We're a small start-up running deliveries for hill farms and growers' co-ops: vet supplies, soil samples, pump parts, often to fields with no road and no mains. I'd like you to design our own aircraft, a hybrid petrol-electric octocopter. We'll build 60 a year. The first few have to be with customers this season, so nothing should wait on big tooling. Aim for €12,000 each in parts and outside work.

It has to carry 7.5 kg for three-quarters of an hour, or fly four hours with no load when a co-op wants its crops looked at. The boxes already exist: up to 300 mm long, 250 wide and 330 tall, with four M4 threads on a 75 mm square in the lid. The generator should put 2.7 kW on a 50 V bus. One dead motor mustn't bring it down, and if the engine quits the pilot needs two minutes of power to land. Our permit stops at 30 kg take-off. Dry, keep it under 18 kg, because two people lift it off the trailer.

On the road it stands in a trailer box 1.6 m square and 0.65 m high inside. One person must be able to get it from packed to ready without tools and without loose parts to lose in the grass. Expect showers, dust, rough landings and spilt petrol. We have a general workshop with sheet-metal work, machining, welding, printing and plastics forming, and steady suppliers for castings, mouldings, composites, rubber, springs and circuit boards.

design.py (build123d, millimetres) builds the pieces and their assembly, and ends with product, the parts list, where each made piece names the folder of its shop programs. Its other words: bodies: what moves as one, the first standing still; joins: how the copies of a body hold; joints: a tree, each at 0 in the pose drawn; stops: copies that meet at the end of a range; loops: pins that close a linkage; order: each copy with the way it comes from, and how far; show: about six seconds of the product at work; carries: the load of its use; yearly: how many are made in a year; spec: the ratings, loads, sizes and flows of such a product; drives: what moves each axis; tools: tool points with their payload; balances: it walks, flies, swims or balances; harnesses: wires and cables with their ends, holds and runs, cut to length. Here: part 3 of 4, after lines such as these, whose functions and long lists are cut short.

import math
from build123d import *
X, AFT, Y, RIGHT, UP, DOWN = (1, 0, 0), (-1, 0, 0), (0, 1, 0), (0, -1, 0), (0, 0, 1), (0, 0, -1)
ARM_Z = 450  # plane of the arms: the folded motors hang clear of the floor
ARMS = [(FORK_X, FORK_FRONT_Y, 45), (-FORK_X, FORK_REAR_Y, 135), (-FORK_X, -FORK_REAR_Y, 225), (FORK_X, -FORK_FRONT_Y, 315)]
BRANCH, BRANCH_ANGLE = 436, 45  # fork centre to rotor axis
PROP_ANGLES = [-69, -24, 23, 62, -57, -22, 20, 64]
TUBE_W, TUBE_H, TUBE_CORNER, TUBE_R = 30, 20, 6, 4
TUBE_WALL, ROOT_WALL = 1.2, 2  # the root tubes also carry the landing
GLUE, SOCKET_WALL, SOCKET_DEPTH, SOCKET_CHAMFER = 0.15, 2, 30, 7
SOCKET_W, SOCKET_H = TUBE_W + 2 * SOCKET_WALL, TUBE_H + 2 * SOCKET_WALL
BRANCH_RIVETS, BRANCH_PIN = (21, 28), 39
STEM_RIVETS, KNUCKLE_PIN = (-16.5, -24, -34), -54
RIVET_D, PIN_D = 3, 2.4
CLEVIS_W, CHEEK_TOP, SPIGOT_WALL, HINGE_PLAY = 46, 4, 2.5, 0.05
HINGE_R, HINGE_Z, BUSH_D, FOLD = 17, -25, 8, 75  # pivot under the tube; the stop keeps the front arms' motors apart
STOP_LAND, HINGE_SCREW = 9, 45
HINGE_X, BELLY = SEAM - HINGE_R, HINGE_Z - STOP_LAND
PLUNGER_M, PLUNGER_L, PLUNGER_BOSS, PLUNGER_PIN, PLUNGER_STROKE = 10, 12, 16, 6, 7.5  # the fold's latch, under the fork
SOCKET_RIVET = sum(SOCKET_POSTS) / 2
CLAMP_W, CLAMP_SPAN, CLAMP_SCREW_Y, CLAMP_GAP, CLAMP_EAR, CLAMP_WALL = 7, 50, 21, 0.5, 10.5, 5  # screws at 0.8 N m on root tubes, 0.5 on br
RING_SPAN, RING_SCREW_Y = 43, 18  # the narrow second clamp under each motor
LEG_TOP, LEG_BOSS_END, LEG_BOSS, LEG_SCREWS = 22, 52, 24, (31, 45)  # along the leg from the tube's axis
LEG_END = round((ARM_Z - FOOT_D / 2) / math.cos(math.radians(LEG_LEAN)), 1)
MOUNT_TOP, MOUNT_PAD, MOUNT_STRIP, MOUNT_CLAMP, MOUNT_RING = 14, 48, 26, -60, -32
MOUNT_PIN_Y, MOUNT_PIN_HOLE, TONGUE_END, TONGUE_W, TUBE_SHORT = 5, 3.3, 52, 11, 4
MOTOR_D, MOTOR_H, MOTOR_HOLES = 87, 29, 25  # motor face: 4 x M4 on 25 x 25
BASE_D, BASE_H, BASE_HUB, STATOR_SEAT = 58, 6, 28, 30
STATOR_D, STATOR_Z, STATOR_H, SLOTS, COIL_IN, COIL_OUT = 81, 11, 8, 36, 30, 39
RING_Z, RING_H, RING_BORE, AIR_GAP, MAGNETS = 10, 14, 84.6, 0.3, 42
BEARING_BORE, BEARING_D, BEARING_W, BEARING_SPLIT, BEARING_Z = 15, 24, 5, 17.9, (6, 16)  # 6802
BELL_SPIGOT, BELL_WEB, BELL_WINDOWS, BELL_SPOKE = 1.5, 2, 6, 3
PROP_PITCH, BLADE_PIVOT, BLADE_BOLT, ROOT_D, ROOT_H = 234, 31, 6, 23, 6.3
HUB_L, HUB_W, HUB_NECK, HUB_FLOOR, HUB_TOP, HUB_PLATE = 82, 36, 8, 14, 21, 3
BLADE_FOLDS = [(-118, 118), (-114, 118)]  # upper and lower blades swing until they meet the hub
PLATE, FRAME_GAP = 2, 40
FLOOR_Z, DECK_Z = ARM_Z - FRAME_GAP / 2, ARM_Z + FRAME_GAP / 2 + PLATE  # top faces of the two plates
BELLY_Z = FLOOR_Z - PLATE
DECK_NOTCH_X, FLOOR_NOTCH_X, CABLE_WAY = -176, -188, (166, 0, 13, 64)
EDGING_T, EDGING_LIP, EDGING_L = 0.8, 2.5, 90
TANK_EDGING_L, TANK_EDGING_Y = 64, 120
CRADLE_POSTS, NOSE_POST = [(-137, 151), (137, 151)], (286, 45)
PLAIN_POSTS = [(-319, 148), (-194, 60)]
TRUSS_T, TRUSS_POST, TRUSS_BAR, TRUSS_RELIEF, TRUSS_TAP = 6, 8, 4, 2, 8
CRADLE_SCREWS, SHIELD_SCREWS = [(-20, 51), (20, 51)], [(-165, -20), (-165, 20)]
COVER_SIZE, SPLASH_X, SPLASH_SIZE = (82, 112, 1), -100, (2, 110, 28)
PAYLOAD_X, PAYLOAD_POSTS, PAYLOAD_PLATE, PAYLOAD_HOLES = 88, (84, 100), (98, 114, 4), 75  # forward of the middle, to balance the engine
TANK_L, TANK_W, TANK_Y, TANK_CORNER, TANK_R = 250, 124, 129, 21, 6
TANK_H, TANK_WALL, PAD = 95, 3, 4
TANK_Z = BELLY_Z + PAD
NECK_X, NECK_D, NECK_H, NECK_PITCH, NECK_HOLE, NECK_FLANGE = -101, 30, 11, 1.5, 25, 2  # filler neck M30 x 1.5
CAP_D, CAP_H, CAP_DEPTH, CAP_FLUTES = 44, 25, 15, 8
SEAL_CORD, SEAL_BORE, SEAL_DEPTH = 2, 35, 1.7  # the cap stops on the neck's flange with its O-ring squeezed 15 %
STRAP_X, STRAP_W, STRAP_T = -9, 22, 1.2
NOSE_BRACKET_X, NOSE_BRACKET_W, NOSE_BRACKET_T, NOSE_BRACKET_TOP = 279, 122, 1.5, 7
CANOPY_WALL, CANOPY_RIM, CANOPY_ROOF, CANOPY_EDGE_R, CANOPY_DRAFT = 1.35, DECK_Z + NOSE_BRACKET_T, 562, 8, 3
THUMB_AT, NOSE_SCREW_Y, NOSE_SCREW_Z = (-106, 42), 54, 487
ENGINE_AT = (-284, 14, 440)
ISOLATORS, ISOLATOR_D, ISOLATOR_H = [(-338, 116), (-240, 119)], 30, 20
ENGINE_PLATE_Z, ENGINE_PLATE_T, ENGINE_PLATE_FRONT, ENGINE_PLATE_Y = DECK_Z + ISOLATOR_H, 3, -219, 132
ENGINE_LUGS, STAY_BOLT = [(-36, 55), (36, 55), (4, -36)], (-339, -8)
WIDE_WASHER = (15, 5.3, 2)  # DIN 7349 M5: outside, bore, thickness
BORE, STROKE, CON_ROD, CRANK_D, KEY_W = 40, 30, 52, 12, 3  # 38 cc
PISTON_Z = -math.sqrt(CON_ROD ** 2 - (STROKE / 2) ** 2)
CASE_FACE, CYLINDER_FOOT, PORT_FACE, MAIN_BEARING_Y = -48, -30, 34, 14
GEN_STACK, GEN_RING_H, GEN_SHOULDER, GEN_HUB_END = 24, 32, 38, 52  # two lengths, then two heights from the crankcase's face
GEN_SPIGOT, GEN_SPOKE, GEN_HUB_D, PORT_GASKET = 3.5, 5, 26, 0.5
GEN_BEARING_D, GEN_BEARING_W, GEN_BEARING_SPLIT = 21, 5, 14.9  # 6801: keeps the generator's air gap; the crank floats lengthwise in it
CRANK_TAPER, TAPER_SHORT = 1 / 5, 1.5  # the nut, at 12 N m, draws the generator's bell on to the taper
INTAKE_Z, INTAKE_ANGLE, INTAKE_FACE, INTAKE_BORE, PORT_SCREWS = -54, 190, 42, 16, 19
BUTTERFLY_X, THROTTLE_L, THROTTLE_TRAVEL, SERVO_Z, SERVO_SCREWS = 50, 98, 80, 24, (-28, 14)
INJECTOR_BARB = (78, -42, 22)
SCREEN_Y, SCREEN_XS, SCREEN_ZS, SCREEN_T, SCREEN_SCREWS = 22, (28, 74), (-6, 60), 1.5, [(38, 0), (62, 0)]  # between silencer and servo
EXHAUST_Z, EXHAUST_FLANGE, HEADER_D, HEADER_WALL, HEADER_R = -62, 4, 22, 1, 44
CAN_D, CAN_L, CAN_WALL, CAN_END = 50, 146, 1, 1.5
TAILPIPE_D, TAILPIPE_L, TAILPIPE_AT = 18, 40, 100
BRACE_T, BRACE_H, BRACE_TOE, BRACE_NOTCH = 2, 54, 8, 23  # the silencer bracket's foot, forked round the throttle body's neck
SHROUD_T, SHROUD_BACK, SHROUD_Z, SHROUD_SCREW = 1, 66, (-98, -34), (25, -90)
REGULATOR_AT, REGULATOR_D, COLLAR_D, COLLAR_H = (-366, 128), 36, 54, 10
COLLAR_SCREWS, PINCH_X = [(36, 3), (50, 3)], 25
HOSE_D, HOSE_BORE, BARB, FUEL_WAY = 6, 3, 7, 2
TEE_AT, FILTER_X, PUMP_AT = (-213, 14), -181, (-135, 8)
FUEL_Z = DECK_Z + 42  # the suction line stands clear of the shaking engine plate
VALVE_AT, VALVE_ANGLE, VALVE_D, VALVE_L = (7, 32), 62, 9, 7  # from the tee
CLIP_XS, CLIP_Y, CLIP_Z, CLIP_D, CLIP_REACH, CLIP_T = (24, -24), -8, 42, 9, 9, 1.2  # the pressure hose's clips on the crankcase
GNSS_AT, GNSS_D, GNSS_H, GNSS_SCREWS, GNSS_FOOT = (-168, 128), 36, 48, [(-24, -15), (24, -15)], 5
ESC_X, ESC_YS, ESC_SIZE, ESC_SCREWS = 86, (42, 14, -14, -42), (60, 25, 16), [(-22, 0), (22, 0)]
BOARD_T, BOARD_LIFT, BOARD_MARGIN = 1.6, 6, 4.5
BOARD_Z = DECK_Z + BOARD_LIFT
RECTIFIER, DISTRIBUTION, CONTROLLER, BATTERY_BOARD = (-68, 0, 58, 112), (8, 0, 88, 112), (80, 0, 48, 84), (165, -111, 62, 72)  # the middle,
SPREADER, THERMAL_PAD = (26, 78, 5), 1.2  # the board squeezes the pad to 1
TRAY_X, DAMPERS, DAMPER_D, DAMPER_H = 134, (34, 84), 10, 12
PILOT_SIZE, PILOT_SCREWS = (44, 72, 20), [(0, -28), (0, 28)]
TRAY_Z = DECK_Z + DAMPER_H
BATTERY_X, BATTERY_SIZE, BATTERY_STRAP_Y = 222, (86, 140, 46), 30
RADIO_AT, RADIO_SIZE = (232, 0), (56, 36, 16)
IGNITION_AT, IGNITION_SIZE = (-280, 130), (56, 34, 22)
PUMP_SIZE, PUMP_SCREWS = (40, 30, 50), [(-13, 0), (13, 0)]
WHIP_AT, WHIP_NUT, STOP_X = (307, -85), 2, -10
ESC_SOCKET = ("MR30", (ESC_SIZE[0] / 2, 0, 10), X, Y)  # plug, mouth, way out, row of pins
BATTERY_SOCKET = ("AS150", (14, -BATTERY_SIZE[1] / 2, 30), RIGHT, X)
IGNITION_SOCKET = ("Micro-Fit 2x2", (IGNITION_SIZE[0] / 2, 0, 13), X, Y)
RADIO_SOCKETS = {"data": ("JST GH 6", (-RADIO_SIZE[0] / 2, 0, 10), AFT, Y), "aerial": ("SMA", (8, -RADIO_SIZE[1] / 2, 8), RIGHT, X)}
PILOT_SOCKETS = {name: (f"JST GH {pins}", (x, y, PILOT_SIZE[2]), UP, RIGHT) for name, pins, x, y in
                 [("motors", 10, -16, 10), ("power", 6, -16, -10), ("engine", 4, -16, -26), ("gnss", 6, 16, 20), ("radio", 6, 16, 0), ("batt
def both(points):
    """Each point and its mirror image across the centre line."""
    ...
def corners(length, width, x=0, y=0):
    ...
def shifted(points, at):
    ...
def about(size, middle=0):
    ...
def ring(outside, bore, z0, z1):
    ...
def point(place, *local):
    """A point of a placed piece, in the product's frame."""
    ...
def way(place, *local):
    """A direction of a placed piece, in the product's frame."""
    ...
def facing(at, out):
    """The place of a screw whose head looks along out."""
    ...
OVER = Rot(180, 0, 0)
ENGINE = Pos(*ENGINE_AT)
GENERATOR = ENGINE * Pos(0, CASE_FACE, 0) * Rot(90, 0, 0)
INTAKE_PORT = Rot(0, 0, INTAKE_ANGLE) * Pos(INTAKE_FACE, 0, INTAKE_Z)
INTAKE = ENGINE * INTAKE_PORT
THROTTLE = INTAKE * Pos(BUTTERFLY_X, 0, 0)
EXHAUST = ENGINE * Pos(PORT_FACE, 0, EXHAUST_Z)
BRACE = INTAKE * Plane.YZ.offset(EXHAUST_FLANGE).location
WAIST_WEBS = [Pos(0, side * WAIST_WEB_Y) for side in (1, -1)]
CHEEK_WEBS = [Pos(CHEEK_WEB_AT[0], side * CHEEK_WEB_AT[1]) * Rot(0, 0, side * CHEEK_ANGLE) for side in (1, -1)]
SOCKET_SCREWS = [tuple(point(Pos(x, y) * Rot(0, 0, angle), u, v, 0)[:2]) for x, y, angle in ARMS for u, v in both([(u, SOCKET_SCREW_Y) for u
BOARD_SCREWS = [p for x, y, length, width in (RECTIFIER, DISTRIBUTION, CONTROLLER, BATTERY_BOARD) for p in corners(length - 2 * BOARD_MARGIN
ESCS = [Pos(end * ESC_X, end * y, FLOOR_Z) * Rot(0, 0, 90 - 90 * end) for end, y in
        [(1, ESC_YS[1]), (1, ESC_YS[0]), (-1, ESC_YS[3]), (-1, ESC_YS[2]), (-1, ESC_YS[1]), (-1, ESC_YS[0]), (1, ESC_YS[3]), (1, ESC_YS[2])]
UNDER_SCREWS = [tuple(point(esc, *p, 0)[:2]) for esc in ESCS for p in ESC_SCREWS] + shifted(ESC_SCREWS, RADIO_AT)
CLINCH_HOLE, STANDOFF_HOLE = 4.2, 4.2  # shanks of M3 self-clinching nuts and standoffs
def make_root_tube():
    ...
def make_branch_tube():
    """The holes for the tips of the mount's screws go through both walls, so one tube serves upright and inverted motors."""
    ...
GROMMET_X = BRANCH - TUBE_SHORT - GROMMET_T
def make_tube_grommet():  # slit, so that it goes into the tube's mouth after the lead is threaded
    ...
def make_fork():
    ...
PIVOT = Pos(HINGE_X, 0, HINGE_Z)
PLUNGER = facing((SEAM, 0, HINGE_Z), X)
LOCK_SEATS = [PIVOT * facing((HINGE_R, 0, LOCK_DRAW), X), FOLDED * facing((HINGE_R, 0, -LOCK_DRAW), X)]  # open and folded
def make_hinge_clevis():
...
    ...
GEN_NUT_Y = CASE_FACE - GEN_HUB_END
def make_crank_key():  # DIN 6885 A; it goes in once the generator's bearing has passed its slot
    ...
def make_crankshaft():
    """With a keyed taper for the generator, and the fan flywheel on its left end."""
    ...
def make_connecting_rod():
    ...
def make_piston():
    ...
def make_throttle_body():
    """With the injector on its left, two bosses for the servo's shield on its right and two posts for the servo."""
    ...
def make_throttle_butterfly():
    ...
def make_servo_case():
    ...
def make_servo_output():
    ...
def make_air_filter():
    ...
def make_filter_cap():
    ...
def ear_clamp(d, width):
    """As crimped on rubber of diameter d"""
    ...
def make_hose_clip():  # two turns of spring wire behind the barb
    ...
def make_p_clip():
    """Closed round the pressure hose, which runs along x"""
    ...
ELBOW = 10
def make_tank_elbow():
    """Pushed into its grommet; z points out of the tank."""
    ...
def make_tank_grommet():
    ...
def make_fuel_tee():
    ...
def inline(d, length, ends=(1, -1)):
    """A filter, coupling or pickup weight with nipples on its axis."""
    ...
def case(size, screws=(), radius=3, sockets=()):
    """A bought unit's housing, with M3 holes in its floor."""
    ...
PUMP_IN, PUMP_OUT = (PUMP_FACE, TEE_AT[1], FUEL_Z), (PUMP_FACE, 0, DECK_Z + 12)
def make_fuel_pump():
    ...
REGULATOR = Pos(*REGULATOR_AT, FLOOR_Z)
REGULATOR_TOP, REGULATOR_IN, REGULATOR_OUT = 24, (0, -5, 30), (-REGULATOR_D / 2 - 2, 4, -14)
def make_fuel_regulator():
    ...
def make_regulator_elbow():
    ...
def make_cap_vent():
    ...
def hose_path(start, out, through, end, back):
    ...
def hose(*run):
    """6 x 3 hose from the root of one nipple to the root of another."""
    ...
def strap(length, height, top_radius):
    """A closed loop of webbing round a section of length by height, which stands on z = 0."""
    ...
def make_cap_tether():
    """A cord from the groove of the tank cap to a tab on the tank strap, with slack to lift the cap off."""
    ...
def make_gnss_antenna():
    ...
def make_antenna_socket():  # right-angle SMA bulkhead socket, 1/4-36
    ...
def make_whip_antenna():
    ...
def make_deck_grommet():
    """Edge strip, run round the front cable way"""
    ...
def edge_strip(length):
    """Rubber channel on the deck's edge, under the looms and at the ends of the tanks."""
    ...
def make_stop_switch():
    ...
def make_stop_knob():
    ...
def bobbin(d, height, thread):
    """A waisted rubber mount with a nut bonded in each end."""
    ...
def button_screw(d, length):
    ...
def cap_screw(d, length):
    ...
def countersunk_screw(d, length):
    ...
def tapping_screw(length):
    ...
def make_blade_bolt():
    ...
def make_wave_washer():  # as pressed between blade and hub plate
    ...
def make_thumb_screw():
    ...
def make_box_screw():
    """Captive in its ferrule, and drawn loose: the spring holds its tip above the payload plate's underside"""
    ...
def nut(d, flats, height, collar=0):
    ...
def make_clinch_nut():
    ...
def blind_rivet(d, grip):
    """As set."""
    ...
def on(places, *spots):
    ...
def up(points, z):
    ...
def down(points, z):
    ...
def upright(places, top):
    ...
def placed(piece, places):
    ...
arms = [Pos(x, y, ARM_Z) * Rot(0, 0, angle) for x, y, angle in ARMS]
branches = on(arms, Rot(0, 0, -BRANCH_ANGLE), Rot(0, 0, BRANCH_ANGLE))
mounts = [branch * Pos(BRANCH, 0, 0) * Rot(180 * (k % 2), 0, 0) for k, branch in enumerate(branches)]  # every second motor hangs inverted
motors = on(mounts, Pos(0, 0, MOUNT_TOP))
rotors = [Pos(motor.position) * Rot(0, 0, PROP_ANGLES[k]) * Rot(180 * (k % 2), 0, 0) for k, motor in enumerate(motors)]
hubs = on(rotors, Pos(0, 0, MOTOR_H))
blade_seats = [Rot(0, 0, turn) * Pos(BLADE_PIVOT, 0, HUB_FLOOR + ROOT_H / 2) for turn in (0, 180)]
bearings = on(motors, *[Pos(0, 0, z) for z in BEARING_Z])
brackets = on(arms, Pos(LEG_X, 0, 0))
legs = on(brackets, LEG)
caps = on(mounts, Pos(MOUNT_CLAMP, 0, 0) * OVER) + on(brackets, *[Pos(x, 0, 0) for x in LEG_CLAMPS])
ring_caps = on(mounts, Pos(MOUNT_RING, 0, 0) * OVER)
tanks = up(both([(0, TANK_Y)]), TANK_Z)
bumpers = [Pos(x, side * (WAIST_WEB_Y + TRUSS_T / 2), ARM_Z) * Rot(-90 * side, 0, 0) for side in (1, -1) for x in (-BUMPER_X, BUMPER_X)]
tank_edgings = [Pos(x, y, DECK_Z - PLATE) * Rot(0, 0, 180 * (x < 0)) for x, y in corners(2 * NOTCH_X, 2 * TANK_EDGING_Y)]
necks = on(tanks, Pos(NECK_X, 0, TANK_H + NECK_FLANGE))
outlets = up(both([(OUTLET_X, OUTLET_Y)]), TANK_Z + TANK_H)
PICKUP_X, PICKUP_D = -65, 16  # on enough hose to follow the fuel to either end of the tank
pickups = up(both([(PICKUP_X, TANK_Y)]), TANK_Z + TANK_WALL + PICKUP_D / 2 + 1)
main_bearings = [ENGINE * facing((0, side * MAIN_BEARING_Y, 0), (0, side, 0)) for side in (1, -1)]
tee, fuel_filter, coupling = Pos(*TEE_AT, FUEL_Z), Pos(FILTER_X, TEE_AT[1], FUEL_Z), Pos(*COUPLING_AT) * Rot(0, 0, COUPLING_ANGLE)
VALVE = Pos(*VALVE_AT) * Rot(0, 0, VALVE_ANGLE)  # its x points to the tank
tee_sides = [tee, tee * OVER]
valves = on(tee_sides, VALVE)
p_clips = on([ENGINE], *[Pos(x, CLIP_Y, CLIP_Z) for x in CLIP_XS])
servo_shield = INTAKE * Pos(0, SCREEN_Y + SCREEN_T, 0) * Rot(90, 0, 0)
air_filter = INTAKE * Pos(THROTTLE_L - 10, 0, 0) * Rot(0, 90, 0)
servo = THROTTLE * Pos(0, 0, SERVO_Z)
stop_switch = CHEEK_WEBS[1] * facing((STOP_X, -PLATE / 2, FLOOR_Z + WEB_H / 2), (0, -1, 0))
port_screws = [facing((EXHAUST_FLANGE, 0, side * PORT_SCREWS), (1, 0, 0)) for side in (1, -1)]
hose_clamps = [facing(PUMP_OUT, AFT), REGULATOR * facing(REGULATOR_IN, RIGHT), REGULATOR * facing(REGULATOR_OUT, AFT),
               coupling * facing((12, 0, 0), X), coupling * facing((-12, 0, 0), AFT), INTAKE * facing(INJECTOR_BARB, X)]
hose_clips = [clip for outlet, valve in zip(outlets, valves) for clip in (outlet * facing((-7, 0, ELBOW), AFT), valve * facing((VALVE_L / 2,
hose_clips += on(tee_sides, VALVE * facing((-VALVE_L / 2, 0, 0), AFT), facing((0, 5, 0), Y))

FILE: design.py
hose_clips += [tee * facing((5, 0, 0), X), fuel_filter * facing((-4.5, 0, 0), AFT), fuel_filter * facing((4.5, 0, 0), X), facing(PUMP_IN, AFT)]
PAYLOAD_Z = BELLY_Z - FRAME_GAP - PAYLOAD_PLATE[2]
COVER_Z = BELLY_Z - PLATE - COVER_SIZE[2]
ENGINE_TOP = ENGINE_PLATE_Z + ENGINE_PLATE_T
engine_washers = up(shifted(ENGINE_LUGS, ENGINE_AT) + [STAY_BOLT], ENGINE_TOP) + down([STAY_BOLT], ENGINE_PLATE_Z - CAN_END)
on_washers = on(engine_washers, Pos(0, 0, WIDE_WASHER[2]))
RIVET_GRIP, ROOT_GRIP = SOCKET_WALL + TUBE_WALL, SOCKET_WALL + ROOT_WALL


def tank_hose(k, through):
    """Aft along the tank's shoulder, and under the canopy's rear edge to the valve."""
    side, roof = 1 - 2 * k, TANK_Z + TANK_H
    run = [(-20, side * 78, roof + 5), (-70, side * 68, roof + 3), (-115, side * 61, roof - 5), *[(x, y, FUEL_Z) for x, y in through]]
    return hose(point(outlets[k], -7, 0, ELBOW), AFT, run, point(valves[k], VALVE_L / 2, 0, 0), way(valves[k], *X))


def make_tee_hose():
    return hose((0, 5, 0), Y, [], point(VALVE, -VALVE_L / 2, 0, 0), way(VALVE, *AFT))


def pickup_hose(k):
    return hose(point(outlets[k], 0, 0, -8), DOWN, [(10, (1 - 2 * k) * 108, TANK_Z + 28)], point(pickups[k], 5, 0, 0), X)


def make_pressure_hose():
    """Straight between its two clips on the engine, with a free length to the frame at each end."""
    fore, aft = point(p_clips[0], 0, 0, 0), point(p_clips[1], 0, 0, 0)
    to_regulator = hose_path(aft, AFT, [(-342, 26, 482), (-357, 66, 477)], point(REGULATOR, *REGULATOR_IN), RIGHT)
    return pipe(Wire([*hose_path(PUMP_OUT, AFT, [(-205, -4, 482)], fore, X), Edge.make_line(fore, aft), *to_regulator]), HOSE_D, HOSE_BORE)


def make_regulator_hose():
    return hose(point(REGULATOR, *REGULATOR_OUT), AFT, [], point(coupling, 12, 0, 0), way(coupling, *X))


def make_injector_hose():
    return hose(point(coupling, -12, 0, 0), way(coupling, *AFT), [(-478, 80, 412)], point(INTAKE, *INJECTOR_BARB), way(INTAKE, *X))


if __name__ == "__main__":
    assembly = Compound(children=[
        Pos(0, 0, BELLY_Z) * make_lower_plate(),  # Lower plate-1
        Pos(0, 0, DECK_Z - PLATE) * make_deck(),  # Deck-1
        Pos(*CABLE_WAY[:2], DECK_Z - PLATE) * make_deck_grommet(),  # Deck grommet-1
        Pos(DECK_NOTCH_X, 0, DECK_Z - PLATE) * edge_strip(EDGING_L),  # Edge strip-1
        *placed(edge_strip(TANK_EDGING_L), tank_edgings),  # Tank edging
        *placed(make_waist_web(), on(WAIST_WEBS, Pos(0, TRUSS_T / 2, ARM_Z) * Rot(90, 0, 0))),  # Waist web
        *placed(button_screw(3, 8), down(WEB_SCREWS, BELLY_Z) + up(WEB_SCREWS, DECK_Z)),  # Web screw
        *placed(make_cheek_web(), upright(CHEEK_WEBS, FLOOR_Z + WEB_H)),  # Cheek web
        *placed(make_nose_web(), upright([NOSE_WEB_PLACE], FLOOR_Z + WEB_H)),  # Nose web
        *placed(make_frame_post(), up(FRAME_POSTS, FLOOR_Z) + up(HANGER_POSTS, BELLY_Z - FRAME_GAP)),  # Frame post
        *placed(button_screw(4, 8), up(SOCKET_SCREWS + FRAME_POSTS[:-2], DECK_Z)),  # Deck screw
        *placed(button_screw(4, 8), down(SOCKET_SCREWS + both(PLAIN_POSTS + [NOSE_POST]), BELLY_Z)),  # Belly screw
        Pos(PAYLOAD_X, 0, PAYLOAD_Z) * make_payload_plate(),  # Payload plate-1
        *placed(button_screw(4, 10), up(HANGER_POSTS, FLOOR_Z)),  # Hanger screw
        *placed(countersunk_screw(4, 12), down(HANGER_POSTS, PAYLOAD_Z)),  # Payload screw
        *placed(make_box_screw(), up(corners(PAYLOAD_HOLES, PAYLOAD_HOLES, PAYLOAD_X), PAYLOAD_Z + PAYLOAD_PLATE[2])),  # Box screw
        *placed(make_clinch_nut(), up(both(CRADLE_SCREWS) + SHIELD_SCREWS, FLOOR_Z) + down(shifted(GNSS_SCREWS, GNSS_AT), DECK_Z - PLATE)),  # Clinch nut
        *placed(make_clinch_nut(), on([NOSE_WALL], *down(both([(0, NOSE_SCREW_Y)]), -CANOPY_WALL - NOSE_BRACKET_T))),  # Clinch nut

        *placed(make_root_socket(), arms),  # Root socket
        *placed(make_root_tube(), arms),  # Root tube
        *placed(make_hinge_knuckle(), arms),  # Hinge knuckle
        *placed(make_hinge_clevis(), arms),  # Hinge clevis
        *placed(make_hinge_bush(), on(arms, facing((HINGE_X, -BUSH_L / 2, HINGE_Z), Y))),  # Hinge bush
        *placed(countersunk_screw(5, HINGE_SCREW), on(arms, facing((HINGE_X, CLEVIS_W / 2, HINGE_Z), Y))),  # Pivot screw
        *placed(make_lock_bush(), on(arms, *LOCK_SEATS)),  # Lock bush
        *placed(make_plunger_body(), on(arms, PLUNGER)),  # Plunger body
        *placed(make_plunger_pin(), on(arms, PLUNGER)),  # Plunger pin
        *placed(make_fork(), branches[::2]),  # Fork
        *placed(make_branch_tube(), branches),  # Branch tube
        *placed(make_tube_grommet(), on(branches, Plane.YZ.offset(GROMMET_X).location)),  # Tube grommet
        *placed(blind_rivet(RIVET_D, RIVET_GRIP), on(branches, *[Pos(x, 0, SOCKET_H / 2) for x in BRANCH_RIVETS])),  # Tube rivet
        *placed(blind_rivet(RIVET_D, ROOT_GRIP), on(arms, Pos(SOCKET_RIVET, 0, SOCKET_H / 2))),  # Root rivet
        *placed(blind_rivet(RIVET_D, SOCKET_WALL + SPIGOT_WALL), on(arms, *[Pos(x, 0, SOCKET_H / 2) for x in STEM_RIVETS])),  # Spigot rivet
        *placed(blind_rivet(PIN_D, RIVET_GRIP), on(branches, Pos(BRANCH_PIN, 0, SOCKET_H / 2))),  # Small rivet
        *placed(blind_rivet(PIN_D, ROOT_GRIP), on(arms, Pos(KNUCKLE_PIN, 0, SOCKET_H / 2))),  # Knuckle rivet
        *placed(make_leg_bracket(), brackets),  # Leg bracket
        *placed(make_leg(), legs),  # Leg
        *placed(make_foot(), on(legs, Pos(0, 0, LEG_END))),  # Foot
        *placed(cap_screw(4, 30), on(legs, *[facing((0, LEG_BOSS / 2, z), Y) for z in LEG_SCREWS])),  # Leg screw
        *placed(nut(4, 7, 3.2, 1.8), on(legs, *[facing((0, -LEG_BOSS / 2, z), RIGHT) for z in LEG_SCREWS])),  # Leg nut
        *placed(make_clamp_cap(), caps),  # Clamp cap
        *placed(make_ring_cap(), ring_caps),  # Ring cap
        *placed(cap_screw(3, 16), on(caps, *up(both([(0, CLAMP_SCREW_Y)]), CLAMP_EAR)) + on(ring_caps, *up(both([(0, RING_SCREW_Y)]), CLAMP_EAR))),  # Clamp screw

        *placed(make_motor_mount(), mounts),  # Motor mount
        *placed(button_screw(3, 6), on(mounts, *up(both([(MOUNT_CLAMP, MOUNT_PIN_Y)]), MOUNT_TOP))),  # Mount screw
        *placed(countersunk_screw(4, 10), on(mounts, *down(corners(MOTOR_HOLES, MOTOR_HOLES), TUBE_H / 2))),  # Motor screw
        *placed(make_motor_base(), motors),  # Motor base
        *placed(wound_stator(STATOR_H), motors),  # Motor stator
        *placed(ring(BEARING_D, BEARING_SPLIT, 0, BEARING_W), bearings),  # Bearing outer ring
        *placed(ring(BEARING_SPLIT, BEARING_BORE, 0, BEARING_W), bearings),  # Bearing inner ring
        *placed(make_motor_shaft(), rotors),  # Motor shaft
        *placed(make_motor_bell(), rotors),  # Motor bell
        *placed(magnet_ring(STATOR_H, RING_H), rotors),  # Motor rotor
        *placed(make_propeller_hub(), hubs),  # Propeller hub
        *placed(make_hub_plate(), on(hubs, Pos(0, 0, HUB_TOP))),  # Hub plate
        *placed(cap_screw(3, 30), on(hubs, *up(PROP_SCREWS, HUB_TOP + HUB_PLATE))),  # Hub screw
        *placed(make_upper_blade(), on(hubs[::2], *blade_seats)),  # Upper propeller blade
        *placed(make_lower_blade(), on(on(hubs[1::2], *blade_seats), OVER)),  # Lower propeller blade
        *placed(make_wave_washer(), on(hubs, *up(BLADE_BOLTS, HUB_FLOOR + ROOT_H))),  # Wave washer
        *placed(make_blade_bolt(), on(hubs, *up(BLADE_BOLTS, HUB_TOP + HUB_PLATE))),  # Shoulder screw

        *placed(make_tank_cradle(), [Pos(0, 0, BELLY_Z - PLATE) * Rot(0, 0, turn) for turn in (0, 180)]),  # Tank cradle
        *placed(button_screw(4, 10), down(both(CRADLE_POSTS), BELLY_Z - PLATE) + up(both([NOSE_POST]), DECK_Z + NOSE_BRACKET_T)),  # Post screw
        Pos(0, 0, COVER_Z) * make_belly_cover(),  # Belly cover-1
        *placed(button_screw(3, 8), down(both(CRADLE_SCREWS), COVER_Z)),  # Cradle screw
        *placed(make_tank_bumper(), bumpers),  # Tank bumper
        *placed(make_tank_pad(), on(tanks, Pos(0, 0, -PAD))),  # Tank pad
        tanks[0] * make_left_tank(),  # Left fuel tank-1
        tanks[1] * make_right_tank(),  # Right fuel tank-1
        *placed(strap(TANK_W, TANK_H + PAD + PLATE, TANK_R), on(tanks, Pos(STRAP_X, 0, -PAD - PLATE))),  # Tank strap
        *placed(make_filler_neck(), on(necks, Pos(0, 0, -NECK_FLANGE))),  # Filler neck
        *placed(make_cap_seal(), on(necks, Pos(0, 0, SEAL_DEPTH / 2))),  # Cap O-ring
        *placed(make_tank_cap(), necks),  # Tank cap
        *placed(make_cap_tether(), necks),  # Cap tether
        *placed(make_cap_vent(), on(necks, Pos(0, 0, CAP_H))),  # Cap vent
        *placed(make_tank_grommet(), outlets),  # Tank grommet
        *placed(make_tank_elbow(), outlets),  # Tank elbow
        *placed(inline(PICKUP_D, 10, [1]), pickups),  # Fuel pickup
        Pos() * pickup_hose(0),  # Left pickup hose-1
        Pos() * pickup_hose(1),  # Right pickup hose-1
        Pos() * tank_hose(0, [(-172, 65)]),  # Left fuel hose-1
        Pos() * tank_hose(1, [(-172, -44)]),  # Right fuel hose-1
        *placed(inline(VALVE_D, VALVE_L), valves),  # Non-return valve
        *placed(make_tee_hose(), tee_sides),  # Tee hose
        tee * make_fuel_tee(),  # Fuel tee-1
        fuel_filter * inline(22, 9),  # Fuel filter-1
        *placed(ring(HOSE_D, HOSE_BORE, 0, 21), [facing(point(fuel_filter, end * 4.5, 0, 0), (end, 0, 0)) for end in (-1, 1)]),  # Filter hose

        Pos(*PUMP_AT, DECK_Z) * make_fuel_pump(),  # Fuel pump-1
        Pos() * make_pressure_hose(),  # Pressure hose-1
        REGULATOR * make_regulator_clamp(),  # Regulator clamp-1
        REGULATOR * make_fuel_regulator(),  # Fuel regulator-1
        REGULATOR * make_regulator_elbow(),  # Regulator elbow-1
        REGULATOR * facing((PINCH_X, -14, COLLAR_H / 2), (0, -1, 0)) * tapping_screw(16),  # Pinch screw-1
        *placed(tapping_screw(9.5), down(shifted(COLLAR_SCREWS, REGULATOR_AT), BELLY_Z)),  # Collar screw
        Pos() * make_regulator_hose(),  # Regulator hose-1
        coupling * inline(10, 24),  # Hose coupling-1
        Pos() * make_injector_hose(),  # Injector hose-1
        *placed(ear_clamp(HOSE_D, 4), hose_clamps),  # Hose clamp
        *placed(make_hose_clip(), hose_clips),  # Hose clip
        *placed(make_p_clip(), p_clips),  # P-clip
        *placed(button_screw(3, 6), on([ENGINE], *up(CLIP_BOSSES, CLIP_SEAT + CLIP_T))),  # Clip screw

        *placed(bobbin(ISOLATOR_D, ISOLATOR_H, 4), up(both(ISOLATORS), DECK_Z)),  # Engine isolator
        *placed(button_screw(4, 8), down(both(ISOLATORS), DECK_Z - PLATE) + up(both(ISOLATORS), ENGINE_TOP)),  # Isolator screw
        Pos(0, 0, ENGINE_PLATE_Z) * make_engine_plate(),  # Engine plate-1
        *placed(make_cage_web(), upright(CAGE_WEBS, ENGINE_PLATE_Z)),  # Cage web
        *placed(ring(*WIDE_WASHER[:2], 0, WIDE_WASHER[2]), engine_washers),  # Engine washer
        *placed(button_screw(5, 16), on_washers[:3]),  # Engine screw
        on_washers[4] * button_screw(5, 16),  # Stay screw-1
        on_washers[3] * nut(5, 8, 4.7, 1.5),  # Stay nut-1
        ENGINE * make_crankcase(),  # Crankcase-1
        ENGINE * make_cylinder(),  # Engine cylinder-1
        ENGINE * Pos(0, 0, PLUG_SEAT) * make_spark_plug(),  # Spark plug-1
        *placed(ring(28, 17.1, 0, 8), main_bearings),  # Main bearing outer ring
        *placed(ring(17.1, CRANK_D, 0, 8), main_bearings),  # Main bearing inner ring
        *placed(ring(22.4, CRANK_D - 0.8, 10, 15), main_bearings),  # Crank seal
        ENGINE * make_crankshaft(),  # Crankshaft-1
        ENGINE * make_crank_key(),  # Crank key-1
        ENGINE * make_connecting_rod(),  # Connecting rod-1
        ENGINE * Pos(0, 0, PISTON_Z) * OVER * make_piston(),  # Piston-1
        GENERATOR * make_generator_carrier(),  # Generator carrier-1
        GENERATOR * Pos(0, 0, GEN_BEARING_Z) * ring(GEN_BEARING_D, GEN_BEARING_SPLIT, 0, GEN_BEARING_W),  # Generator bearing outer ring-1
        GENERATOR * Pos(0, 0, GEN_BEARING_Z) * ring(GEN_BEARING_SPLIT, CRANK_D, 0, GEN_BEARING_W),  # Generator bearing inner ring-1
        *placed(countersunk_screw(4, 12), on([GENERATOR], *up(BASE_VENTS, BASE_H))),  # Carrier screw
        GENERATOR * wound_stator(GEN_STACK),  # Generator stator-1
        GENERATOR * magnet_ring(GEN_STACK, GEN_RING_H),  # Generator rotor-1
        GENERATOR * make_generator_bell(),  # Generator bell-1
        GENERATOR * Pos(0, 0, GEN_HUB_END) * ring(16, 8.4, 0, 1.6),  # Crank washer-1
        GENERATOR * Pos(0, 0, GEN_HUB_END + 1.6) * nut(8, 13, 6.8, 2.4),  # Crank nut-1
        INTAKE * Rot(0, 90, 0) * port_gasket(24, INTAKE_BORE),  # Intake gasket-1
        INTAKE * make_throttle_body(),  # Throttle body-1
        THROTTLE * make_throttle_butterfly(),  # Throttle butterfly-1
        servo * make_servo_case(),  # Servo case-1
        servo * make_servo_output(),  # Servo output-1
        *placed(button_screw(3, 8), on([servo], *up([(0, v) for v in SERVO_SCREWS], 10))),  # Servo screw
        servo_shield * make_servo_shield(),  # Servo shield-1
        *placed(button_screw(3, 6), on([servo_shield], *down(SCREEN_SCREWS, 0))),  # Shield screw
        air_filter * make_air_filter(),  # Air filter-1
        air_filter * make_filter_cap(),  # Air filter cap-1
        air_filter * ear_clamp(30, 7),  # Air filter clamp-1
        *placed(button_screw(5, 14), on([INTAKE * Pos(BRACE_T, 0, 0)], *port_screws)),  # Bracket screw
        *placed(button_screw(5, 12), on([EXHAUST], *port_screws)),  # Port screw
        EXHAUST * Rot(0, 90, 0) * port_gasket(28, HEADER_D - 2 * HEADER_WALL),  # Exhaust gasket-1
        EXHAUST * Rot(0, 90, 0) * make_exhaust_flange(),  # Exhaust flange-1
        EXHAUST * make_exhaust_header(),  # Exhaust header-1
        SILENCER * Pos(0, 0, -CAN_END) * make_silencer_floor(),  # Silencer floor-1
        SILENCER * make_silencer_can(),  # Silencer can-1
        SILENCER * Pos(0, 0, CAN_L) * make_silencer_lid(),  # Silencer end-1
        SILENCER * facing((CAN_D / 2 - 4, 0, TAILPIPE_AT), X) * make_tailpipe(),  # Tailpipe-1
        Pos(0, 0, ENGINE_PLATE_Z - CAN_END) * make_silencer_stay(),  # Silencer stay-1
        BRACE * make_silencer_bracket(),  # Silencer bracket-1
        ENGINE * make_cooling_shroud(),  # Cooling shroud-1
        Pos(0, 0, BELLY_Z) * make_heat_shield(),  # Heat shield-1
        *placed(button_screw(3, 6), [ENGINE * facing((x + math.copysign(SHROUD_T, x), y, z), (x, 0, 0)) for x, y, z in SHROUD_SCREWS] + down(SHIELD_SCREWS, BELLY_Z - SHROUD_T)),  # Sheet screw
        Pos(*IGNITION_AT, BELLY_Z) * OVER * case(IGNITION_SIZE, ESC_SCREWS, sockets=[IGNITION_SOCKET]),  # Ignition module-1

        *placed(case(ESC_SIZE, ESC_SCREWS, 2, [ESC_SOCKET]), ESCS),  # Speed controller
        Pos(*RADIO_AT, FLOOR_Z) * case(RADIO_SIZE, ESC_SCREWS, sockets=RADIO_SOCKETS.values()),  # Radio-1
        *placed(button_screw(3, 6), down(UNDER_SCREWS, BELLY_Z) + up(shifted(ESC_SCREWS, IGNITION_AT), FLOOR_Z) + down(shifted(PUMP_SCREWS, PUMP_AT), DECK_Z - PLATE)),  # Unit screw
        Pos(*WHIP_AT, FLOOR_Z) * make_antenna_socket(),  # Antenna socket-1
        Pos(*WHIP_AT, BELLY_Z - WHIP_NUT) * nut(6.35, 8, WHIP_NUT),  # Antenna nut-1
        Pos(*WHIP_AT, BELLY_Z - WHIP_NUT) * make_whip_antenna(),  # Whip antenna-1
        stop_switch * make_stop_switch(),  # Stop switch-1
        stop_switch * nut(8, 11, 2),  # Stop switch nut-1
        stop_switch * make_stop_knob(),  # Stop button-1
        *placed(ring(STANDOFF_HOLE, 3, 0, PLATE + BOARD_LIFT), up(BOARD_SCREWS, DECK_Z - PLATE)),  # Board standoff
        Pos(RECTIFIER[0], 0, DECK_Z) * make_heat_spreader(),  # Heat spreader-1
        Pos(RECTIFIER[0], 0, DECK_Z + SPREADER[2]) * make_thermal_pad(),  # Thermal pad-1
        Pos(RECTIFIER[0], 0, BOARD_Z) * make_rectifier_board(),  # Rectifier board-1
        Pos(DISTRIBUTION[0], 0, BOARD_Z) * make_distribution_board(),  # Distribution board-1
        Pos(CONTROLLER[0], 0, BOARD_Z) * make_engine_controller_board(),  # Engine controller board-1
        Pos(*BATTERY_BOARD[:2], BOARD_Z) * make_battery_board(),  # Battery board-1
        Pos(0, 0, DECK_Z) * make_splash_wall(),  # Splash wall-1
        *placed(button_screw(3, 6), up(BOARD_SCREWS, BOARD_Z + BOARD_T)),  # Board screw
        *placed(bobbin(DAMPER_D, DAMPER_H, 3), up(TRAY_DAMPERS, DECK_Z)),  # Tray damper
        Pos(TRAY_X, 0, TRAY_Z) * make_avionics_tray(),  # Avionics tray-1
        Pos(TRAY_X, 0, TRAY_Z + PLATE) * case(PILOT_SIZE, PILOT_SCREWS, sockets=PILOT_SOCKETS.values()),  # Flight controller-1
        *placed(button_screw(3, 6), down(TRAY_DAMPERS, DECK_Z - PLATE) + up(TRAY_DAMPERS, TRAY_Z + PLATE) + down(shifted(PILOT_SCREWS, (TRAY_X, 0)), TRAY_Z)),  # Tray screw
        Pos(BATTERY_X, 0, DECK_Z) * make_battery_pad(),  # Battery pad-1
        Pos(BATTERY_X, 0, DECK_Z + PAD) * case(BATTERY_SIZE, radius=5, sockets=[BATTERY_SOCKET]),  # Battery-1
        *placed(strap(BATTERY_SIZE[0], BATTERY_SIZE[2] + PAD + PLATE, 1), on(up(both([(BATTERY_X, BATTERY_STRAP_Y)]), DECK_Z - PLATE), Rot(0, 0, 90))),  # Battery strap
        Pos(*GNSS_AT, DECK_Z) * make_antenna_foot(),  # Antenna base-1
        Pos(*GNSS_AT, DECK_Z + GNSS_FOOT) * make_gnss_antenna(),  # GNSS antenna-1
        *placed(button_screw(3, 10), up(shifted(GNSS_SCREWS, GNSS_AT), DECK_Z + GNSS_FOOT)),  # Antenna screw

        *placed(make_canopy_post(), up(both([THUMB_AT]), DECK_Z)),  # Canopy post
        *placed(button_screw(4, 10), down(both([THUMB_AT]), DECK_Z - PLATE)),  # Post screw
        Pos() * make_nose_bracket(),  # Nose bracket-1
        Pos() * make_canopy(),  # Canopy-1
        *placed(make_thumb_screw(), up(both([THUMB_AT]), CANOPY_ROOF)),  # Thumb screw
        *placed(button_screw(3, 6), on([NOSE_WALL], *up(both([(0, NOSE_SCREW_Y)]), 0))),  # Nose screw
    ])


# ======== The product

def made(folder, material, finish, **more):
    return {"folder": folder, "material": material, "finish": finish, **more}


def bought(name, finish, grams=None, material=None, **more):
    return {"bought": name, "finish": finish, **({"grams": grams} if grams else {}), **({"material": material} if material else {}), **more}


def thread(d, start, end, male=False, pitch=None):
    return {"male": male, "d": d, "pitch": pitch or {3: 0.5, 4: 0.7, 5: 0.8, 8: 1.25}[d], "from": list(start), "to": list(end)}


def floor_threads(points):
    return [thread(3, (x, y, 0), (x, y, 6)) for x, y in points]


def bobbin_threads(d, height):
    return [thread(d, (0, 0, 0), (0, 0, 0.42 * height)), thread(d, (0, 0, height), (0, 0, 0.58 * height))]


def locked(name, finish="stainless steel"):
    return bought(f"{name} A2 stainless, thread lock", finish)


def fuel_hose(finish):
    return bought(f"FKM fuel hose 6x3, {finish}", finish, material="rubber FKM", tube=HOSE_D)


def some(name, count=1, k=0, skip=0):
    """The names of the k-th set of count copies, after the first skip."""
    return [f"{name}-{skip + k * count + i + 1}" for i in range(count)]


def one(name, k=0):
    return f"{name}-{k + 1}"


HARD_ALU, ALU, SHEET_ALU, STAINLESS = "aluminium 7075-T6", "aluminium 6061-T6", "aluminium 5052-H32", "stainless steel 304"
BLACK, EXHAUST_BLACK = "black anodised", "black paint"
ENGINE_UNIT = "two-stroke petrol engine 38 cc 3.1 kW with fan flywheel, crank sensor and head thermistor"
MOTOR_UNIT = "outrunner motor 8108, 100 rpm/V, 50 V 1000 W, sensorless, balanced"
PROPELLER_UNIT = "folding carbon propeller 28.2 x 9.2 with hub, balanced, sold in pairs of both hands"
GENERATOR_UNIT = "frameless starter motor and generator 8124, 190 rpm/V, 50 V 3 kW, with Hall sensors"
THROTTLE_UNIT = "throttle body 16 mm, sprung to idle, with 12 V injector"
SERVO_UNIT = "mini servo 5 V 0.5 N m with potentiometer"
FILTER_UNIT = "conical air filter, 24 mm rubber neck"
REGULATOR_UNIT = "fuel pressure regulator 3 bar with damper"
STOP_UNIT = "latching stop switch, two normally closed poles, 60 V 3 A, M8 bush"
PLUNGER_UNIT = "spring index plunger M10 x 1 with hardened 6 mm taper pin and pull knob, thread lock"
TANK_WHITE = "#d8dcda plastic"
LUG_TOP = ENGINE_PLATE_Z - ENGINE_AT[2]

pieces = {
    "Lower plate": made("lower_plate", ALU, BLACK),
    "Deck": made("deck", ALU, BLACK),
    "Waist web": made("waist_web", ALU, BLACK),
    "Cheek web": made("cheek_web", ALU, BLACK),
    "Nose web": made("nose_web", ALU, BLACK),
    "Frame post": made("frame_post", ALU, BLACK),
    "Payload plate": made("payload_plate", ALU, BLACK),
    "Root socket": made("root_socket", HARD_ALU, BLACK),
    "Root tube": made("root_tube", ALU, BLACK),
    "Branch tube": made("branch_tube", ALU, BLACK),
    "Tube grommet": made("tube_grommet", "rubber EPDM", "black rubber"),
    "Hinge knuckle": made("hinge_knuckle", HARD_ALU, BLACK),
    "Hinge clevis": made("hinge_clevis", HARD_ALU, BLACK),
    "Hinge bush": made("hinge_bush", "phosphor bronze", "bronze"),
    "Fork": made("fork", HARD_ALU, BLACK),
    "Leg bracket": made("leg_bracket", HARD_ALU, BLACK),
    "Leg": made("leg", HARD_ALU, "aluminium"),
    "Clamp cap": made("clamp_cap", HARD_ALU, BLACK),
    "Motor mount": made("motor_mount", HARD_ALU, BLACK),
    "Ring cap": made("ring_cap", HARD_ALU, BLACK),
    "Belly cover": made("belly_cover", SHEET_ALU, BLACK),
    "Splash wall": made("splash_wall", "PA12", "black plastic"),
    "Tank cradle": made("tank_cradle", ALU, BLACK),
    "Tank pad": made("tank_pad", "foam", "black foam"),  # closed-cell nitrile foam
    "Tank bumper": made("tank_bumper", "foam", "black foam"),  # the same foam
    "Left fuel tank": made("left_tank", "HDPE", TANK_WHITE),
    "Right fuel tank": made("right_tank", "HDPE", TANK_WHITE),
    "Tank cap": made("tank_cap", "acetal (POM)", "black plastic", threads=[thread(NECK_D, (0, 0, 0), (0, 0, CAP_DEPTH - 3), pitch=NECK_PITCH)]),
    "Regulator clamp": made("regulator_clamp", "PA12", "black plastic"),
    "Engine plate": made("engine_plate", ALU, BLACK),
    "Cage web": made("cage_web", ALU, BLACK),
    "Generator carrier": made("generator_carrier", ALU, BLACK),
    "Generator bell": made("generator_bell", ALU, "aluminium"),
    "Exhaust flange": made("exhaust_flange", STAINLESS, EXHAUST_BLACK),
    "Exhaust header": made("exhaust_header", STAINLESS, EXHAUST_BLACK),
    "Silencer floor": made("silencer_floor", STAINLESS, EXHAUST_BLACK),
    "Silencer can": made("silencer_can", STAINLESS, EXHAUST_BLACK),
    "Silencer end": made("silencer_lid", STAINLESS, EXHAUST_BLACK),
    "Tailpipe": made("tailpipe", STAINLESS, EXHAUST_BLACK),
    "Silencer stay": made("silencer_stay", STAINLESS, EXHAUST_BLACK),
    "Silencer bracket": made("silencer_bracket", STAINLESS, EXHAUST_BLACK),
    "Cooling shroud": made("cooling_shroud", SHEET_ALU, "aluminium"),
    "Heat shield": made("heat_shield", SHEET_ALU, "aluminium"),
    "Servo shield": made("servo_shield", SHEET_ALU, "aluminium"),
    "Heat spreader": made("heat_spreader", ALU, "aluminium"),
    "Thermal pad": made("thermal_pad", "silicone", "grey rubber"),
    "Rectifier board": made("rectifier_board", "FR4", "green plastic"),
    "Distribution board": made("distribution_board", "FR4", "green plastic"),
    "Engine controller board": made("engine_controller_board", "FR4", "green plastic"),
    "Battery board": made("battery_board", "FR4", "green plastic"),
    "Avionics tray": made("avionics_tray", ALU, BLACK),
    "Battery pad": made("battery_pad", "foam", "black foam"),
    "Antenna base": made("antenna_foot", "PA12", "black plastic"),
    "Canopy post": made("canopy_post", ALU, BLACK),
    "Nose bracket": made("nose_bracket", SHEET_ALU, BLACK),
    "Canopy": made("canopy", "ASA", "white plastic"),

    "Motor stator": bought(MOTOR_UNIT, "#c8902c paint", 135, "copper"),
    "Motor rotor": bought(MOTOR_UNIT, "black paint", 52, "steel"),
    "Motor base": bought(MOTOR_UNIT, BLACK, material="aluminium", threads=[thread(4, (*p, 0), (*p, BASE_H)) for p in corners(MOTOR_HOLES, MOTOR_HOLES)]),
    "Motor bell": bought(MOTOR_UNIT, BLACK, material="aluminium", threads=[thread(3, (*p, MOTOR_H), (*p, RING_Z + RING_H - BELL_SPIGOT)) for p in PROP_SCREWS]),
    **dict.fromkeys(["Motor shaft", "Bearing outer ring", "Bearing inner ring"], bought(MOTOR_UNIT, "steel", material="steel")),
    **dict.fromkeys(["Propeller hub", "Hub plate"], bought(PROPELLER_UNIT, BLACK, material=HARD_ALU)),
    **dict.fromkeys(["Upper propeller blade", "Lower propeller blade"], bought(PROPELLER_UNIT, "black plastic", 40, "carbon fibre")),  # laminate over a foam core
    "Wave washer": bought(PROPELLER_UNIT, "stainless steel", 0.3, "stainless spring steel 301"),
    "Shoulder screw": bought(PROPELLER_UNIT, "blackened steel", 4, "stainless steel"),
    "Plunger body": bought(PLUNGER_UNIT, "stainless steel", material="stainless steel", threads=[thread(PLUNGER_M, (0, 0, PLUNGER_L), (0, 0, 0.5), True, 1)]),
    "Plunger pin": bought(PLUNGER_UNIT, "black plastic", 9, "stainless steel"),
    "Lock bush": bought("hardened taper bush 6 x 10 x 7 for an index pin", "stainless steel", material="stainless steel"),
    "Generator stator": bought(GENERATOR_UNIT, "#c8902c paint", 400, "copper"),
    "Generator rotor": bought(GENERATOR_UNIT, "black paint", 135, "steel"),
    **dict.fromkeys(["Generator bearing outer ring", "Generator bearing inner ring"], bought("BEARING 6801", "steel")),  # shielded both sides, C3
    "Crankcase": bought(ENGINE_UNIT, "aluminium", 480, "aluminium", threads=[thread(5, (x, y, LUG_TOP), (x, y, LUG_TOP - 12)) for x, y in ENGINE_LUGS]
                        + [thread(4, (x, CASE_FACE, z), (x, CASE_FACE + 8, z)) for x, z in BASE_VENTS] + [thread(3, (*p, CLIP_SEAT), (*p, CLIP_SEAT - 8)) for p in CLIP_BOSSES]),
    "Engine cylinder": bought(ENGINE_UNIT, "aluminium", 370, "aluminium",
                              threads=[thread(5, (PORT_FACE - PORT_GASKET, 0, EXHAUST_Z + z), (PORT_FACE - 11, 0, EXHAUST_Z + z)) for z in about(2 * PORT_SCREWS)]
                              + [thread(5, point(INTAKE_PORT, -PORT_GASKET, 0, z), point(INTAKE_PORT, -11, 0, z)) for z in about(2 * PORT_SCREWS)]
                              + [thread(3, (x, y, z), (x - math.copysign(8, x), y, z)) for x, y, z in SHROUD_SCREWS]),
    "Spark plug": bought(ENGINE_UNIT, "black plastic", 45, "steel"),
    "Main bearing outer ring": bought(ENGINE_UNIT, "steel", 15, "steel"),
    "Main bearing inner ring": bought(ENGINE_UNIT, "steel", 7, "steel"),
    "Crank seal": bought(ENGINE_UNIT, "black rubber", 3, "rubber FKM"),
    "Crankshaft": bought(ENGINE_UNIT, "steel", 480, "steel", threads=[thread(8, (0, GEN_NUT_Y - 13, 0), (0, GEN_NUT_Y + TAPER_SHORT, 0), True)]),
    "Connecting rod": bought(ENGINE_UNIT, "steel", 30, "steel"),
    "Piston": bought(ENGINE_UNIT, "aluminium", 50, "aluminium"),
    "Intake gasket": bought("engine maker's intake gasket, aramid fibre 0.5", "dark grey paint", 1),
    "Exhaust gasket": bought("engine maker's exhaust gasket, soft copper 0.5", "copper", material="copper"),
    "Throttle body": bought(THROTTLE_UNIT, "black paint", 140, "aluminium", threads=[thread(3, (BUTTERFLY_X, v, SERVO_Z + 8), (BUTTERFLY_X, v, SERVO_Z)) for v in SERVO_SCREWS]
                            + [thread(3, (u, SCREEN_Y, w), (u, SCREEN_Y - 8, w)) for u, w in SCREEN_SCREWS]),
    "Throttle butterfly": bought(THROTTLE_UNIT, "steel", 10, "stainless steel"),
    "Servo case": bought(SERVO_UNIT, "black plastic", 27),
    "Servo output": bought(SERVO_UNIT, "steel", 2, "stainless steel"),
    "Air filter": bought(FILTER_UNIT, "#8c1418 plastic", 22, "rubber NBR"),
    "Air filter cap": bought(FILTER_UNIT, "chrome", 8),
    "Ignition module": bought("capacitor-discharge ignition module 12 V 6 W", "black plastic", 95, threads=floor_threads(ESC_SCREWS)),
    "Engine isolator": bought("silicone vibration isolator 30 x 20, steel M4 inserts", "#c8a878 rubber", 24, "silicone", threads=bobbin_threads(4, ISOLATOR_H)),
    "Tray damper": bought("silicone vibration isolator 10 x 12, steel M3 inserts", "black rubber", 2, "silicone", threads=bobbin_threads(3, DAMPER_H)),
    "Fuel pump": bought("electric fuel pump 12 V 6 W with relief valve, 3.5 bar", "black paint", 85, "aluminium", threads=floor_threads(PUMP_SCREWS)),
    "Fuel regulator": bought(REGULATOR_UNIT, "white plastic", 40, "acetal (POM)"),
    "Regulator elbow": bought(REGULATOR_UNIT, "brass", 6),
    "Fuel tee": bought("barbed tee for 3 mm hose", "red plastic", 1, "acetal (POM)"),
    "Fuel filter": bought("inline disc fuel filter for 3 mm hose", "white plastic", 4, "PA6"),
    "Fuel pickup": bought("weighted felt fuel pickup for 3 mm hose, with a membrane that holds back air to 60 mbar", "brass", 14),
    "Non-return valve": bought("inline non-return valve for 3 mm hose, FKM seat, opens at 20 mbar", "white plastic", 1, "acetal (POM)"),  # more than a full tank's head
    "Hose coupling": bought("dry-break coupling for 3 mm hose", "black plastic", 4, "acetal (POM)"),
    "Filler neck": bought("spin-weld filler neck M30 x 1.5", TANK_WHITE, material="HDPE",
                          threads=[thread(NECK_D, (0, 0, NECK_FLANGE + NECK_H), (0, 0, NECK_FLANGE + 1), True, NECK_PITCH)]),
    "Tank elbow": bought("push-in tank elbow for 3 mm hose", "brass", 8),
    "Tank grommet": bought("FKM tank grommet 7 x 11", "black rubber", material="rubber FKM"),
    "Cap vent": bought("tank breather valve M5 x 10, coated with thread sealant", "stainless steel", 3, threads=[thread(5, (0, 0, 0), (0, 0, CAP_DEPTH - CAP_H), True)]),
    "Left pickup hose": fuel_hose("black rubber"),
    "Right pickup hose": fuel_hose("black rubber"),
    "Left fuel hose": fuel_hose("yellow rubber"),
    "Right fuel hose": fuel_hose("yellow rubber"),
    "Filter hose": fuel_hose("yellow rubber"),
    "Tee hose": fuel_hose("yellow rubber"),
    "Pressure hose": bought("FKM fuel injection hose 6x3 with aramid overbraid", "black rubber", material="rubber FKM", tube=HOSE_D),
    "Regulator hose": fuel_hose("black rubber"),
    "Injector hose": fuel_hose("black rubber"),
    "Hose clamp": bought("one-ear hose clamp 6.6 x 4", "stainless steel", 0.5, "stainless steel 304"),
    "Hose clip": bought("double-wire spring hose clip 6", "blackened steel", 0.2, "stainless spring steel 301"),
    "P-clip": bought("cushioned P-clip 6 x 8, M3", "black rubber", 2, "stainless steel 304"),
    "Cap O-ring": bought("ORING 30x2 FKM 60 Shore", "black rubber", material="rubber FKM"),
    "Air filter clamp": bought("one-ear hose clamp 31.6 x 7", "stainless steel", 4, "stainless steel 304"),
    "Tank strap": bought("hook-and-loop webbing strap 22 x 550", "black fabric", 10, "fabric", flexible=True),
    "Cap tether": bought("polyester cord 1.4 with a loop closed round the tank cap and a flat tab for gluing", "black fabric", 1, "fabric", flexible=True),
    "Battery strap": bought("hook-and-loop webbing strap 22 x 350", "black fabric", 6, "fabric", flexible=True),
    **dict.fromkeys(["Deck grommet", "Edge strip", "Tank edging"], bought("grommet edge strip for 2 mm sheet", "black rubber", material="rubber CR")),
    "Foot": bought("rubber ferrule for 18 mm tube", "light grey rubber", material="rubber EPDM"),
    "Speed controller": bought("brushless speed controller 60 V 40 A, freewheeling", "black paint", 50, "aluminium", threads=floor_threads(ESC_SCREWS)),
    "Flight controller": bought("flight controller with inertial unit, barometer and two supply inputs, 5 V 3 W", "dark grey plastic", 75, threads=floor_threads(PILOT_SCREWS)),
    "Radio": bought("command and telemetry radio 900 MHz, 5 V 4 W", "aluminium", 40, "aluminium", threads=floor_threads(ESC_SCREWS)),
    "GNSS antenna": bought("helical GNSS antenna with receiver and compass, 5 V 0.5 W", "black plastic", 35),
    "Antenna socket": bought("right-angle SMA bulkhead socket with pigtail", "black paint", 5, "stainless steel", threads=[thread(6.35, (0, 0, -1), (0, 0, -11), True, 0.706)]),
    "Antenna nut": bought("SMA panel nut 1/4-36, thread lock", "stainless steel", 0.4, threads=[thread(6.35, (0, 0, 0), (0, 0, WHIP_NUT), pitch=0.706)]),
    "Whip antenna": bought("whip antenna 900 MHz, SMA", "black plastic", 12, threads=[thread(6.35, (0, 0, 0), (0, 0, -8), pitch=0.706)]),
    "Stop switch": bought(STOP_UNIT, "stainless steel", 9, threads=[thread(8, (0, 0, -1), (0, 0, 6), True, 0.75)]),
    "Stop switch nut": bought("panel nut M8 x 0.75", "stainless steel", 1, threads=[thread(8, (0, 0, 0), (0, 0, 2), pitch=0.75)]),
    "Stop button": bought("push-on switch knob 13", "black plastic", 1),
    "Battery": bought("lithium-polymer battery 12S 44.4 V 3.7 Ah 164 Wh 75C, with protection, balancer, 100 A slow fuse and thermistor", "dark blue plastic", 1200),

    **dict.fromkeys(["Deck screw", "Belly screw", "Isolator screw"], locked("ISO7380 M4x8")),
    **dict.fromkeys(["Hanger screw", "Post screw"], locked("ISO7380 M4x10")),
    **dict.fromkeys(["Clip screw", "Shield screw", "Sheet screw", "Unit screw", "Board screw", "Tray screw", "Mount screw"], locked("ISO7380 M3x6")),
    "Engine screw": bought("ISO7380 M5x16 A2 stainless, high-temperature thread lock", "stainless steel"),
    "Bracket screw": bought("ISO7380 M5x14 A2 stainless, high-temperature thread lock", "stainless steel"),
    "Port screw": bought("ISO7380 M5x12 A2 stainless, high-temperature thread lock", "stainless steel"),
    "Nose screw": bought("ISO7380 M3x6 A2 stainless, nylon patch", "blackened steel"),
    **dict.fromkeys(["Servo screw", "Web screw", "Cradle screw"], locked("ISO7380 M3x8")),
    "Antenna screw": locked("ISO7380 M3x10"),
    "Stay screw": bought("ISO7380 M5x16 A2 stainless", "stainless steel"),
    "Engine washer": bought("heavy washer 5.3 x 15 x 2", "stainless steel", material="stainless steel"),
    "Pivot screw": bought("ISO10642 M5x45 10.9 zinc flake, thread lock", "zinc steel"),
    "Motor screw": locked("ISO10642 M4x10"),
    **dict.fromkeys(["Carrier screw", "Payload screw"], locked("ISO10642 M4x12")),
    "Clamp screw": locked("ISO4762 M3x16"),
    "Hub screw": locked("ISO4762 M3x30", "blackened steel"),
    "Leg screw": bought("ISO4762 M4x30 A2 stainless", "stainless steel"),
    "Leg nut": bought("ISO10511 M4", "stainless steel"),
    "Stay nut": bought("ISO7040 M5", "stainless steel"),
    "Crank nut": bought("ISO7040 M8", "zinc steel"),
    "Crank washer": bought("ISO7089 M8", "zinc steel"),
    "Crank key": bought("parallel key DIN 6885 A 3 x 3 x 10", "steel", material="steel C45"),
    "Pinch screw": bought("TAPPING 2.9x16", "stainless steel"),
    "Collar screw": bought("TAPPING 2.9x9.5", "stainless steel"),
    "Clinch nut": bought("CLINCH M3", "stainless steel"),
    "Board standoff": bought("STANDOFF M3x8", "stainless steel"),
    "Thumb screw": bought("fluted thumb screw M4 x 8, stainless with nylon patch", "black plastic", 2, threads=[thread(4, (0, 0, 0), (0, 0, -8), True)]),
    "Box screw": bought("spring-loaded captive thumb screw M4, press-in ferrule, 7 mm reach, nylon patch", "stainless steel", 9, "stainless steel"),
    "Tube rivet": bought("blind rivet 3 x 6", "aluminium", material="aluminium", set=True),
    **dict.fromkeys(["Spigot rivet", "Root rivet"], bought("blind rivet 3 x 8", "aluminium", material="aluminium", set=True)),
    "Knuckle rivet": bought("blind rivet 2.4 x 8", BLACK, material="aluminium", set=True),
    "Small rivet": bought("blind rivet 2.4 x 6", BLACK, material="aluminium", set=True),
}

bodies, joints, joins, stops, drives, order, propeller_steps = {"frame": ["Lower plate-1"]}, [], [], [], [], [], []


def put(names, source=None, travel=30, **more):
    step = {"put": [names] if isinstance(names, str) else names, **more}
    return {**step, "from": list(source), "travel": travel} if source else step


def group(name, *steps):
    return {"group": name, "steps": list(steps)}


def hinge(name, base, place, axis=UP, **more):
    return {"name": name, "type": "hinge", "on": base, "moves": name, "at": point(place, 0, 0, 0), "axis": way(place, *axis), **more}


def blades(k):
    return some(("Upper", "Lower")[k % 2] + " propeller blade", 2, k // 2)


BLADE_STOW = 90


def stowed(k):
    """Rotor k with its hub across the branch tube and both blades laid back along it."""
    turn = (ARMS[k // 2][2] + (BRANCH_ANGLE if k % 2 else -BRANCH_ANGLE) + 90 - PROP_ANGLES[k]) % 360
    swing = -BLADE_STOW if k % 2 else BLADE_STOW
    return {f"rotor {k + 1}": turn, f"blade {k + 1}a": swing, f"blade {k + 1}b": -swing}

for a, arm in enumerate(arms):
    fold, lock, pair = f"arm fold {a + 1}", f"arm lock {a + 1}", (2 * a, 2 * a + 1)
    fork, clevis, knuckle, root = one("Fork", a), one("Hinge clevis", a), one("Hinge knuckle", a), one("Root tube", a)
    plunger, pin, lock_bushes = one("Plunger body", a), one("Plunger pin", a), some("Lock bush", 2, a)
    outward, inward, left, right = (way(arm, *v) for v in (X, AFT, Y, RIGHT))
    carried = {"Fork": 1, "Hinge clevis": 1, "Hinge bush": 1, "Pivot screw": 1, "Plunger body": 1, "Branch tube": 2, "Tube grommet": 2, "Tube rivet": 4, "Spigot rivet": 3, "Small rivet": 2,
               "Motor mount": 2, "Mount screw": 4, "Clamp cap": 2, "Ring cap": 2, "Clamp screw": 4, "Motor screw": 8, "Motor base": 2, "Motor stator": 2, "Bearing outer ring": 4}
    bodies[fold] = [copy for name, count in carried.items() for copy in some(name, count, a)] + some("Clamp screw", 4, a, 32)
    bodies[lock] = [pin]
    # The blades are laid back by hand, the plunger is pulled, and the arm is lowered until the plunger drops into its second bush
    joints += [hinge(fold, "frame", arm * PIVOT, Y, range=[0, FOLD], holds_by=[pin, lock_bushes[0]], after={lock: PLUNGER_STROKE, **stowed(pair[0]), **stowed(pair[1])}),
               {**hinge(lock, fold, arm * PLUNGER, range=[0, PLUNGER_STROKE], holds_by=[plunger, pin]), "type": "slide"}]
    stops += [{"joint": fold, "at": end, "between": [clevis, knuckle]} for end in (0, FOLD)]
    stops += [{"joint": lock, "at": 0, "between": [pin, lock_bushes[0]]}, {"joint": lock, "at": PLUNGER_STROKE, "between": [pin, plunger]}]
    joins += [[clevis, fork, "glue"], [root, knuckle, "glue"], [root, one("Root socket", a), "glue"], [one("Foot", a), one("Leg", a), "glue"],
              *[[cap, root, "clamp"] for cap in some("Clamp cap", 2, a, 8)], *[[bush, knuckle, "press"] for bush in lock_bushes]]
    motor_steps = []
    for k in pair:
        rotor, out, back = f"rotor {k + 1}", way(motors[k], *UP), way(motors[k], *DOWN)
        tube, mount_caps = one("Branch tube", k), [one("Clamp cap", k), one("Ring cap", k)]
        fixed = [one("Motor base", k), one("Motor stator", k), *some("Bearing outer ring", 2, k)]
        turning = [one("Motor bell", k), one("Motor shaft", k), one("Motor rotor", k), *some("Bearing inner ring", 2, k)]
        hub = [one("Propeller hub", k), one("Hub plate", k), *some("Shoulder screw", 2, k), *some("Wave washer", 2, k)]
        bodies[rotor] = turning + hub + some("Hub screw", 4, k)
        joints.append(hinge(rotor, fold, Pos(motors[k].position)))
        # The speed is the motor's limit; the propeller takes the peak torque at 3,400 rpm
        drives.append({"joint": rotor, "by": [one("Motor stator", k), one("Motor rotor", k)], "rated": 1.3, "peak": 2, "speed": 24000})
        for side, name, seat, washer in zip("ab", blades(k), blade_seats, some("Wave washer", 2, k)):
            bodies[f"blade {k + 1}{side}"] = [name]
            joints.append(hinge(f"blade {k + 1}{side}", rotor, hubs[k] * seat, range=list(BLADE_FOLDS[k % 2]), holds_by=[washer, name]))
        joins += [[tube, fork, "glue"], *[[cap, tube, "clamp"] for cap in mount_caps], [one("Tube grommet", k), tube, "glue"]]
        order.append(group(f"motor {k + 1}", put(fixed + turning), put(one("Motor mount", k), back), put(some("Motor screw", 4, k), back)))
        motor_steps += [put(f"@motor {k + 1}", out), put(mount_caps, back), put(some("Clamp screw", 2, k) + some("Clamp screw", 2, k, 32), back), put(some("Mount screw", 2, k), out)]
        propeller_steps += [put(hub + blades(k), out), put(some("Hub screw", 4, k), out, 40)]
    order += [group(f"fork {a + 1}", put(fork), put(clevis, inward, 40), *[put(one("Branch tube", k), way(branches[k], *X), 40) for k in pair],
                    put(some("Tube rivet", 4, a) + some("Spigot rivet", 3, a) + some("Small rivet", 2, a), UP), *motor_steps),
              group(f"knuckle {a + 1}", put(knuckle), *[put(bush, way(arm * seat, *UP), 12) for bush, seat in zip(lock_bushes, LOCK_SEATS)]),
              group(f"leg {a + 1}", put(one("Leg bracket", a)), put(one("Leg", a), way(legs[a], *UP), 40), put(one("Foot", a), way(legs[a], *UP)),
                    put(some("Leg screw", 2, a), left, 40), put(some("Leg nut", 2, a), right)),
              group(f"arm {a + 1}", put(root), put(one("Root socket", a), inward, 70), put(f"@knuckle {a + 1}", outward, 40),
                    put([one("Root rivet", a), one("Knuckle rivet", a)], UP), put(one("Hinge bush", a), left, 40),
                    put(f"@fork {a + 1}", outward, 40), put(one("Pivot screw", a), left, 50), put([plunger, pin], outward),
                    put(f"@leg {a + 1}", DOWN), put(some("Clamp cap", 2, a, 8), UP), put(some("Clamp screw", 4, a, 16), UP))]

bodies["crankshaft"] = ["Crankshaft-1", *some("Main bearing inner ring", 2), "Generator bearing inner ring-1", "Crank key-1", "Generator bell-1", "Generator rotor-1", "Crank washer-1", "Crank nut-1"]
bodies["connecting rod"], bodies["piston"], bodies["throttle"] = ["Connecting rod-1"], ["Piston-1"], ["Throttle butterfly-1", "Servo output-1"]
